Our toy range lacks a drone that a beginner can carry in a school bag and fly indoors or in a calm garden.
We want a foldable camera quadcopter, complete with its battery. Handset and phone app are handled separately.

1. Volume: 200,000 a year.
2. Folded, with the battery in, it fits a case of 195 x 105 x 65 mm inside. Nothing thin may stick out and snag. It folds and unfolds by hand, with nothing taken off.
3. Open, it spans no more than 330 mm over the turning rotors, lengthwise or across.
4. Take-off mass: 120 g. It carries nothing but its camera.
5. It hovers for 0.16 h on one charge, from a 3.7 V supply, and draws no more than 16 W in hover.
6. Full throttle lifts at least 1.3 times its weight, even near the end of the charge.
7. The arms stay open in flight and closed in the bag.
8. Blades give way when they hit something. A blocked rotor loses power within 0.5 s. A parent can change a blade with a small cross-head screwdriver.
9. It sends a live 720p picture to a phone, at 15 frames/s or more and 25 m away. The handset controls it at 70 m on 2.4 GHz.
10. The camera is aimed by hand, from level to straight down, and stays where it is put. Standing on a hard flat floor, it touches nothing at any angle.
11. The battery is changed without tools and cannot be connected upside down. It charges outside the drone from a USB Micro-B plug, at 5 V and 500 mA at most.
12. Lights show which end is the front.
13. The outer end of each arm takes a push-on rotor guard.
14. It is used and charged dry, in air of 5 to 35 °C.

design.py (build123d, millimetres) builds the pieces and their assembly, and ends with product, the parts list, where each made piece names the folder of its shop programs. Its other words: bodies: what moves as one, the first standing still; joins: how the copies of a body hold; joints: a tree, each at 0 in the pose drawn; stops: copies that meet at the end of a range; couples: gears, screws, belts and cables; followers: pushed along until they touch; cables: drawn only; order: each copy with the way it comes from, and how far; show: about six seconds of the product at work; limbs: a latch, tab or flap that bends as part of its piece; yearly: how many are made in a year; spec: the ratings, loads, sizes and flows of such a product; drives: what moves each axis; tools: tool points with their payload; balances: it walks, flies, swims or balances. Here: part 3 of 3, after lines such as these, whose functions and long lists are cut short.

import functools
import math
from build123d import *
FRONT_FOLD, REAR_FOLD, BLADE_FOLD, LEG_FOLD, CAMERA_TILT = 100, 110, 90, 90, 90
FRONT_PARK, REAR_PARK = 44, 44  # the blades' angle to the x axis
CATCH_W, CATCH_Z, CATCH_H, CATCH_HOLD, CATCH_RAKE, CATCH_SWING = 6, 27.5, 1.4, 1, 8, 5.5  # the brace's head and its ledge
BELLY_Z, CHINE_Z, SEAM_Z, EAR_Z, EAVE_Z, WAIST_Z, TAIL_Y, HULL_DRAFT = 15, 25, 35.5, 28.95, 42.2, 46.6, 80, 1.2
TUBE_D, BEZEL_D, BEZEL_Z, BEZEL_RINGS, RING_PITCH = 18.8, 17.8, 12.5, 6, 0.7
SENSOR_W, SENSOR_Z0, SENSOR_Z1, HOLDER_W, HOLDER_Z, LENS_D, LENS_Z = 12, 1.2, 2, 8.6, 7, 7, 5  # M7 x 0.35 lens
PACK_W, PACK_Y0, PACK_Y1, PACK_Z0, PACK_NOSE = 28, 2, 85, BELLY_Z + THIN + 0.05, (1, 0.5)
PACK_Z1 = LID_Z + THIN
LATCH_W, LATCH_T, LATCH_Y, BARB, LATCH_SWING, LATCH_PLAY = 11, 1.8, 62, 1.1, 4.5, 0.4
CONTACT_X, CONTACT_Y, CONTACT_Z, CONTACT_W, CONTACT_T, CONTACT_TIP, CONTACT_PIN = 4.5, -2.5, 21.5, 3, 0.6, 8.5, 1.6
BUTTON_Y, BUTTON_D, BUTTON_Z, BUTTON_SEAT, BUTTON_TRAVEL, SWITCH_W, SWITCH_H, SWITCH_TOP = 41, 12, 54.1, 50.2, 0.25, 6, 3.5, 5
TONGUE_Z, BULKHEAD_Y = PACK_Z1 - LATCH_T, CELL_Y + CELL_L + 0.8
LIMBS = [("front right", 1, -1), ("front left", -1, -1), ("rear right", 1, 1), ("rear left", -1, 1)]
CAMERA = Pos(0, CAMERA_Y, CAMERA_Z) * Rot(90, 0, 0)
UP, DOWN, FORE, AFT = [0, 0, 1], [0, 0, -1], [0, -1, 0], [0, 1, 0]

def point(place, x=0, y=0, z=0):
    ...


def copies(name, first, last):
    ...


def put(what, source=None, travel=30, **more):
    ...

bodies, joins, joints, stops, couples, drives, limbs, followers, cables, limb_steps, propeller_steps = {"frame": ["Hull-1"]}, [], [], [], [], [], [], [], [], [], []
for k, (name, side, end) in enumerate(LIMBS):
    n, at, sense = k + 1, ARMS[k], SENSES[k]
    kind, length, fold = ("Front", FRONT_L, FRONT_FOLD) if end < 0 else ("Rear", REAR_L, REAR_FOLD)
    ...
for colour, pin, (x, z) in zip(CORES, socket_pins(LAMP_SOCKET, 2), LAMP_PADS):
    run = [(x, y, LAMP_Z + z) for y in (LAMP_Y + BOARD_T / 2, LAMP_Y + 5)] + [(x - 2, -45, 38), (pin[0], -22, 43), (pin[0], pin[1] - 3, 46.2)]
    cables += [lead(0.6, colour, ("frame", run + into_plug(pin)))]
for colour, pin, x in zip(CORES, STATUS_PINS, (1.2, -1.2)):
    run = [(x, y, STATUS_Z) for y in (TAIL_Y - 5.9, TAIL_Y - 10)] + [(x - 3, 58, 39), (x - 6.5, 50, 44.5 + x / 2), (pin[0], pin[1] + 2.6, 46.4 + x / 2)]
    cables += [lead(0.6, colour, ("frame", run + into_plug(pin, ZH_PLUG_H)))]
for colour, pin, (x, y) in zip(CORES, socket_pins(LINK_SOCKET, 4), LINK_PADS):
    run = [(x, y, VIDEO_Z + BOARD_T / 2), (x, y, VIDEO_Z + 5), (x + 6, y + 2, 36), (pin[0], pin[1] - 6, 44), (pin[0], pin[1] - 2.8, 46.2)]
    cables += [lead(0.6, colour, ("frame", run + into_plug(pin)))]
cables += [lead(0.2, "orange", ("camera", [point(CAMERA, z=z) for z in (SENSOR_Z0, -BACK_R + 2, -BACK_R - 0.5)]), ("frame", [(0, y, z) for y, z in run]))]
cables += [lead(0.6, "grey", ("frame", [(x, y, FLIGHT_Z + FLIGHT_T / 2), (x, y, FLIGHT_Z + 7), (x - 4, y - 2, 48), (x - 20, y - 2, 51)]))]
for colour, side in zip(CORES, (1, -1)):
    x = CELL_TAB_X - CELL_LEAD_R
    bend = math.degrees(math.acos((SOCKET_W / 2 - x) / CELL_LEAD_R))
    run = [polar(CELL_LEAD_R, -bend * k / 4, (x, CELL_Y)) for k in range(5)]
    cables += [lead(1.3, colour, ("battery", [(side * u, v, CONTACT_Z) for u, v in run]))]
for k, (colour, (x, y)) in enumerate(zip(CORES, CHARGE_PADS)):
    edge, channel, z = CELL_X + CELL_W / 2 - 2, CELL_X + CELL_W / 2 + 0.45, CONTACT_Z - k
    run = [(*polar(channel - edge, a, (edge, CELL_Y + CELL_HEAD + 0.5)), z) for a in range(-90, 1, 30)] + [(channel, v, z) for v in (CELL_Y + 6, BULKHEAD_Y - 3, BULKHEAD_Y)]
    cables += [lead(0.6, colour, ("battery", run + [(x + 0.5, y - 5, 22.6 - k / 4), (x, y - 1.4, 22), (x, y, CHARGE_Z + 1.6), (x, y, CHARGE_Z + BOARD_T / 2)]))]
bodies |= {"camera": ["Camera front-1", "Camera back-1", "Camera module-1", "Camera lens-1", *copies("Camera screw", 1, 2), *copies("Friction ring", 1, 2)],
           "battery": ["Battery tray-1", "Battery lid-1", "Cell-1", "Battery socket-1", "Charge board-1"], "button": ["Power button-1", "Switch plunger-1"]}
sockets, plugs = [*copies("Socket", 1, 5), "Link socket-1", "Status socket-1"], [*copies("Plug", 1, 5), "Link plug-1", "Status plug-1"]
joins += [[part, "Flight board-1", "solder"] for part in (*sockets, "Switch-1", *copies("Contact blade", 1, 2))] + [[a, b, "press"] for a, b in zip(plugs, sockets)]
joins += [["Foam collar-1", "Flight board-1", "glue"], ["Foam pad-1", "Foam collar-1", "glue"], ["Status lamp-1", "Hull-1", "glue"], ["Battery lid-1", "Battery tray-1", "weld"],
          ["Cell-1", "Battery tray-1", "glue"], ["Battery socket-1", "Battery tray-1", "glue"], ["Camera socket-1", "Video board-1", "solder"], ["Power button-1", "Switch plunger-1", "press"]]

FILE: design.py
# The lens is focused on its thread, and locked there with a drop of UV-curing glue
joins += [["Camera lens-1", "Camera module-1", "glue"]]
joints += [{"name": "camera tilt", "type": "hinge", "on": "frame", "moves": "camera", "at": point(CAMERA), "axis": [1, 0, 0], "range": [0, CAMERA_TILT], "holds_by": ["Friction ring-1", "Right cheek-1"]},
           {"name": "battery", "type": "slide", "on": "frame", "moves": "battery", "at": [0, TAIL_Y, CONTACT_Z], "axis": AFT, "range": [0, TAIL_Y - PACK_Y0 + 2], "comes_out": True,
            "after": {"latch": LATCH_SWING}},
           {"name": "button", "type": "slide", "on": "frame", "moves": "button", "at": [0, BUTTON_Y, BUTTON_SEAT], "axis": DOWN, "range": [0, BUTTON_TRAVEL], "holds_by": ["Switch-1", "Switch plunger-1"]}]
stops += [{"joint": "camera tilt", "at": angle, "between": ["Camera back-1", "Hull-1"]} for angle in (0, CAMERA_TILT)]
stops += [{"joint": "battery", "at": 0, "between": ["Battery tray-1", "Hull-1"]},
          {"joint": "button", "at": BUTTON_TRAVEL, "between": ["Switch plunger-1", "Switch-1"]}]
limbs += [{"name": "latch", "of": "Battery lid-1", "box": [[-LATCH_W / 2 - 0.4, LATCH_Y + 0.5, TONGUE_Z - 0.5], [LATCH_W / 2 + 0.4, PACK_Y1 + 1, PACK_Z1 + 2]],
           "at": [0, LATCH_Y + 0.5, TONGUE_Z + LATCH_T / 2], "axis": [-1, 0, 0], "range": [0, LATCH_SWING]}]

moulded = lambda folder, material="ABS", finish="#303134 plastic": {"folder": folder, "material": material, "finish": finish}
board = lambda folder, mask="green": {"folder": folder, "material": "FR4", "finish": mask}
die_cut = lambda folder, material="foam", finish="black foam": {"folder": folder, "material": material, "finish": finish}
unit = lambda name, finish, material, grams, **more: {"bought": name, "finish": finish, "material": material, "grams": grams, **more}
MOTOR, REVERSE_MOTOR = (f"coreless DC motor 8.5 x 20, 3.7 V, 52000 rpm, 0.45 ohm, 1 mm shaft, {hand}" for hand in ("CW (red plus, blue minus)", "CCW (white plus, black minus)"))
SWITCH = "tactile push switch 6 x 6 x 5, 1.6 N, 50 mA"
lens_thread = lambda male: [{"male": male, "d": LENS_D, "pitch": 0.35, "from": [0, 0, LENS_Z - 0.5], "to": [0, 0, HOLDER_Z]}]
each = lambda part, value: {f"{name} {part}": value for name, _, _ in LIMBS}

# Folded for the pocket, the hubs stand across the body and the blades lie along it
parked = {f"{name} rotor": 5 * 360 + 180 - (FRONT_PARK + FRONT_FOLD if end < 0 else REAR_PARK + REAR_FOLD) for name, _, end in LIMBS}
stowed_blades = {f"{name} blade {i}": turn * end * BLADE_FOLD for name, _, end in LIMBS for i, turn in ((1, -1), (2, 1))}
stowed_arms = {f"{name} arm": FRONT_FOLD if end < 0 else REAR_FOLD for name, _, end in LIMBS}

# Supply rails
#   VBAT: the cell through its protection board, socket and two blades; 3.7 V, 4.2 A hovering, 8.5 A at most, cut off at 15 A
#   +3V3: regulator on the flight board, switched by the power button and held by the controller; 60 mA
#   charging: 5 V from the pack's USB Micro-B socket, 300 mA through the charge board's controller
#   video board: its own regulators, fed through the link plug; 3.3 V 300 mA for the Wi-Fi module, 2.8 V and 1.5 V for the camera
# Loads
#   motors 1 to 4: MOSFETs Q1 to Q4 (5 A) with freewheel diodes; plugs 1 to 4, plus on pin 1; two AWG 28 leads each, 1.25 A hovering.
#     Front right and rear left are CCW motors under blades A, the other two CW under blades B.
#     Each has a shunt (R21 to R24) on an analogue input: the controller holds it to 2 A, and stops a rotor that is held for 0.2 s
#   headlight: plug 5, two leads, 55 mA; status lamp: status plug, two leads, 5 mA
#   video board: link plug, four cores (supply, return, enable, data)
#   camera: its flat lead in the video board's socket; 720p JPEG at 20 frames/s is 10 Mbit/s on a parallel port of 160
#   inertial sensor, barometer and radio: on the flight board; the radio has a wire aerial
# The power switch carries only the regulator's enable current, never that of the motors
# Stop: on the button or the handset's command the controller drops the gate drive, and pull-downs keep the motors off;
#   only pulling the battery isolates them
product = {
    "name": "Foldable camera quadcopter",
    "yearly": 200000,
    "pieces": {
        "Hull": moulded("hull"), "Canopy": moulded("canopy", finish="#6e7073 plastic"), "Headlight lens": moulded("headlight_lens", "PC", "clear"),
        "Front bridge": moulded("front_bridge", "acetal (POM)"), "Rear bridge": moulded("rear_bridge", "acetal (POM)"), "Deck": moulded("deck"),
        "Power button": moulded("power_button", finish="#6e7073 plastic"),
        "Front arm": moulded("front_arm"), "Rear arm": moulded("rear_arm"), "Front cover": moulded("front_cover"), "Rear cover": moulded("rear_cover"),
        "Pod cap": moulded("pod_cap"), "Leg": moulded("leg"), "Friction pad": die_cut("friction_pad", "rubber", "black rubber"),
        "Pinion": moulded("pinion", "PA6", "white plastic"), "Crown wheel": moulded("crown_wheel", "acetal (POM)", "white plastic"),
        "Rotor shaft": {"folder": "rotor_shaft", "material": "stainless steel 304", "finish": "stainless steel"},
        "Hub": moulded("hub"), "Keeper": moulded("keeper"), "Blade A": moulded("blade_a", "PP"), "Blade B": moulded("blade_b", "PP"),
        "Camera front": moulded("camera_front"), "Camera back": moulded("camera_back"), "Right cheek": moulded("right_cheek"), "Left cheek": moulded("left_cheek"),
        "Battery tray": moulded("battery_tray"), "Battery lid": moulded("battery_lid"),
        "Contact blade": {"folder": "contact_blade", "material": "brass C260", "finish": "tin"},
        "Flight board": board("flight_board"), "Video board": board("video_board"), "Headlight board": board("headlight_board", "white"), "Charge board": board("charge_board"),
        "Foam collar": die_cut("foam_collar"), "Foam pad": die_cut("foam_pad"),
        "Motor": unit(MOTOR, "nickel", "steel", 4.8), "Motor shaft": unit(MOTOR, "steel", "steel", 0.13),
        "Reverse motor": unit(REVERSE_MOTOR, "nickel", "steel", 4.8), "Reverse motor shaft": unit(REVERSE_MOTOR, "steel", "steel", 0.13),
        "Bush": unit("oiled sintered bronze bush 2 x 4 x 2", "bronze", "sintered bronze", 0.12),
        "Camera module": unit("720p JPEG camera module 12 x 12, 8-bit parallel, on a 24-way flat lead 60 long, 2.8 V 0.3 W", "black plastic", "FR4", 0.6, threads=lens_thread(False)),
        "Camera lens": unit("M7 x 0.35 camera lens", "glass", "PC", 0.25, threads=lens_thread(True)),
        "Friction ring": {"bought": "ORING 2.5x1"}, "Camera socket": unit("FPC socket, 24 ways, 0.5 pitch, 0.5 A", "white plastic", "PA6", 0.2),
        "Cell": unit("lithium polymer cell 802542, 3.7 V 850 mAh 20C, with 15 A protection board and 10 k thermistor", "aluminium", "aluminium", 16.5),
        "Battery socket": unit("two-pole blade socket 10 A", "black plastic", "PA6", 0.6),
        "Socket": unit("JST PH socket, 2 ways, 2 A", "white plastic", "PA6", 0.11), "Plug": unit("JST PH plug, 2 ways, 2 A", "white plastic", "PA6", 0.09),
        "Link socket": unit("JST PH socket, 4 ways, 2 A", "white plastic", "PA6", 0.2), "Link plug": unit("JST PH plug, 4 ways, 2 A", "white plastic", "PA6", 0.16),
        "Status socket": unit("JST ZH socket, 2 ways, 1 A", "white plastic", "PA6", 0.07), "Status plug": unit("JST ZH plug, 2 ways, 1 A", "white plastic", "PA6", 0.05),
        "Switch": unit(SWITCH, "steel", "PA6", 0.2), "Switch plunger": unit(SWITCH, "black plastic", "PA6", 0.03),
        "Status lamp": {"bought": "LED 3", "finish": "red plastic"},
        **{f"{use} screw": {"bought": "TAPPING 1.4x4", "finish": "blackened steel"} for use in ("Cap", "Cover", "Camera", "Deck", "Board")},
        **{f"{use} screw": {"bought": f"TAPPING {size}", "finish": "blackened steel"} for use, size in (("Blade", "1.4x5"), ("Cheek", "1.4x5"), ("Cross", "1.2x5"), ("Cup", "1.2x6"), ("Body", "1.7x7"))},
    },
    "bodies": bodies, "joins": joins, "joints": joints, "stops": stops, "couples": couples, "drives": drives, "limbs": limbs, "followers": followers,
    "tools": [{"on": "Camera lens-1", "at": point(CAMERA, z=BEZEL_Z), "payload_kg": 0}],  # it carries nothing but its camera
    "balances": True,
    "cables": cables,
    "order": [
        put("Hull-1"), put("Status lamp-1", FORE, 8, path=[[0, -6, 0], [0, 0, 20]]),
        {"group": "sensor", "steps": [put("Camera module-1"), put("Camera lens-1", FORE, 6)]},
        {"group": "camera", "steps": [put("Camera front-1"), put("@sensor", AFT, 15), put("Camera back-1", AFT, 5), put(copies("Camera screw", 1, 2), AFT, 16),
                                      put("Friction ring-1", [1, 0, 0], 4), put("Friction ring-2", [-1, 0, 0], 4), put(["Right cheek-1", "Left cheek-1"], DOWN, 12)]},
        put("@camera", DOWN, 16), put(copies("Cheek screw", 1, 2), UP, 30),
        put("Deck-1", UP, 24), put(copies("Deck screw", 1, 4), UP, 26),
        {"group": "video board", "steps": [put("Video board-1"), put("Camera socket-1", UP, 3)]}, put("@video board", UP, 30), put(copies("Board screw", 1, 2), UP, 30),
        {"group": "flight board", "steps": [put("Flight board-1"), put(["Switch-1", "Switch plunger-1"], UP, 3), put(sockets, UP, 5), put(copies("Contact blade", 1, 2), DOWN, 4),
                                            put("Foam collar-1", UP, 3), put("Foam pad-1", UP, 3)]},
        put("@flight board", UP, 30), put(copies("Board screw", 3, 4), UP, 18), put("Headlight board-1", UP, 15), put("Headlight lens-1", UP, 15),
        *limb_steps, put(plugs, UP, 14), put(["Front bridge-1", "Rear bridge-1"], UP, 36), put("Power button-1", UP, 12), put("Canopy-1", UP, 25), put(copies("Body screw", 1, 4), DOWN, 32),
        *propeller_steps,
        {"group": "battery", "steps": [put("Battery tray-1"), put("Battery socket-1", UP, 12), put("Cell-1", UP, 12), put("Charge board-1", UP, 12), put("Battery lid-1", UP, 9)]},
        put("@battery", AFT, PACK_Y1 - PACK_Y0),
    ],
    "show": [
        {"move": {"button": BUTTON_TRAVEL}, "seconds": 0.2}, {"move": {"button": 0}, "light": True, "seconds": 0.2},
        {"move": parked, "seconds": 2.2, "steady": True},
        {"move": {**each("catch", CATCH_SWING), "camera tilt": CAMERA_TILT}, "seconds": 0.4},
        {"move": {**each("leg", LEG_FOLD), "camera tilt": 0, **stowed_blades}, "seconds": 0.7},
        {"move": stowed_arms, "seconds": 1.1}, {"move": each("arm", 0), "seconds": 0.9},
        {"move": {**each("leg", 0), **dict.fromkeys(stowed_blades, 0)}, "seconds": 0.5}, {"move": each("catch", 0), "seconds": 0.1},
    ],
    "spec": {"grams": 120, "volts": 3.7, "watts": 16, "run_hours": 0.16},
}
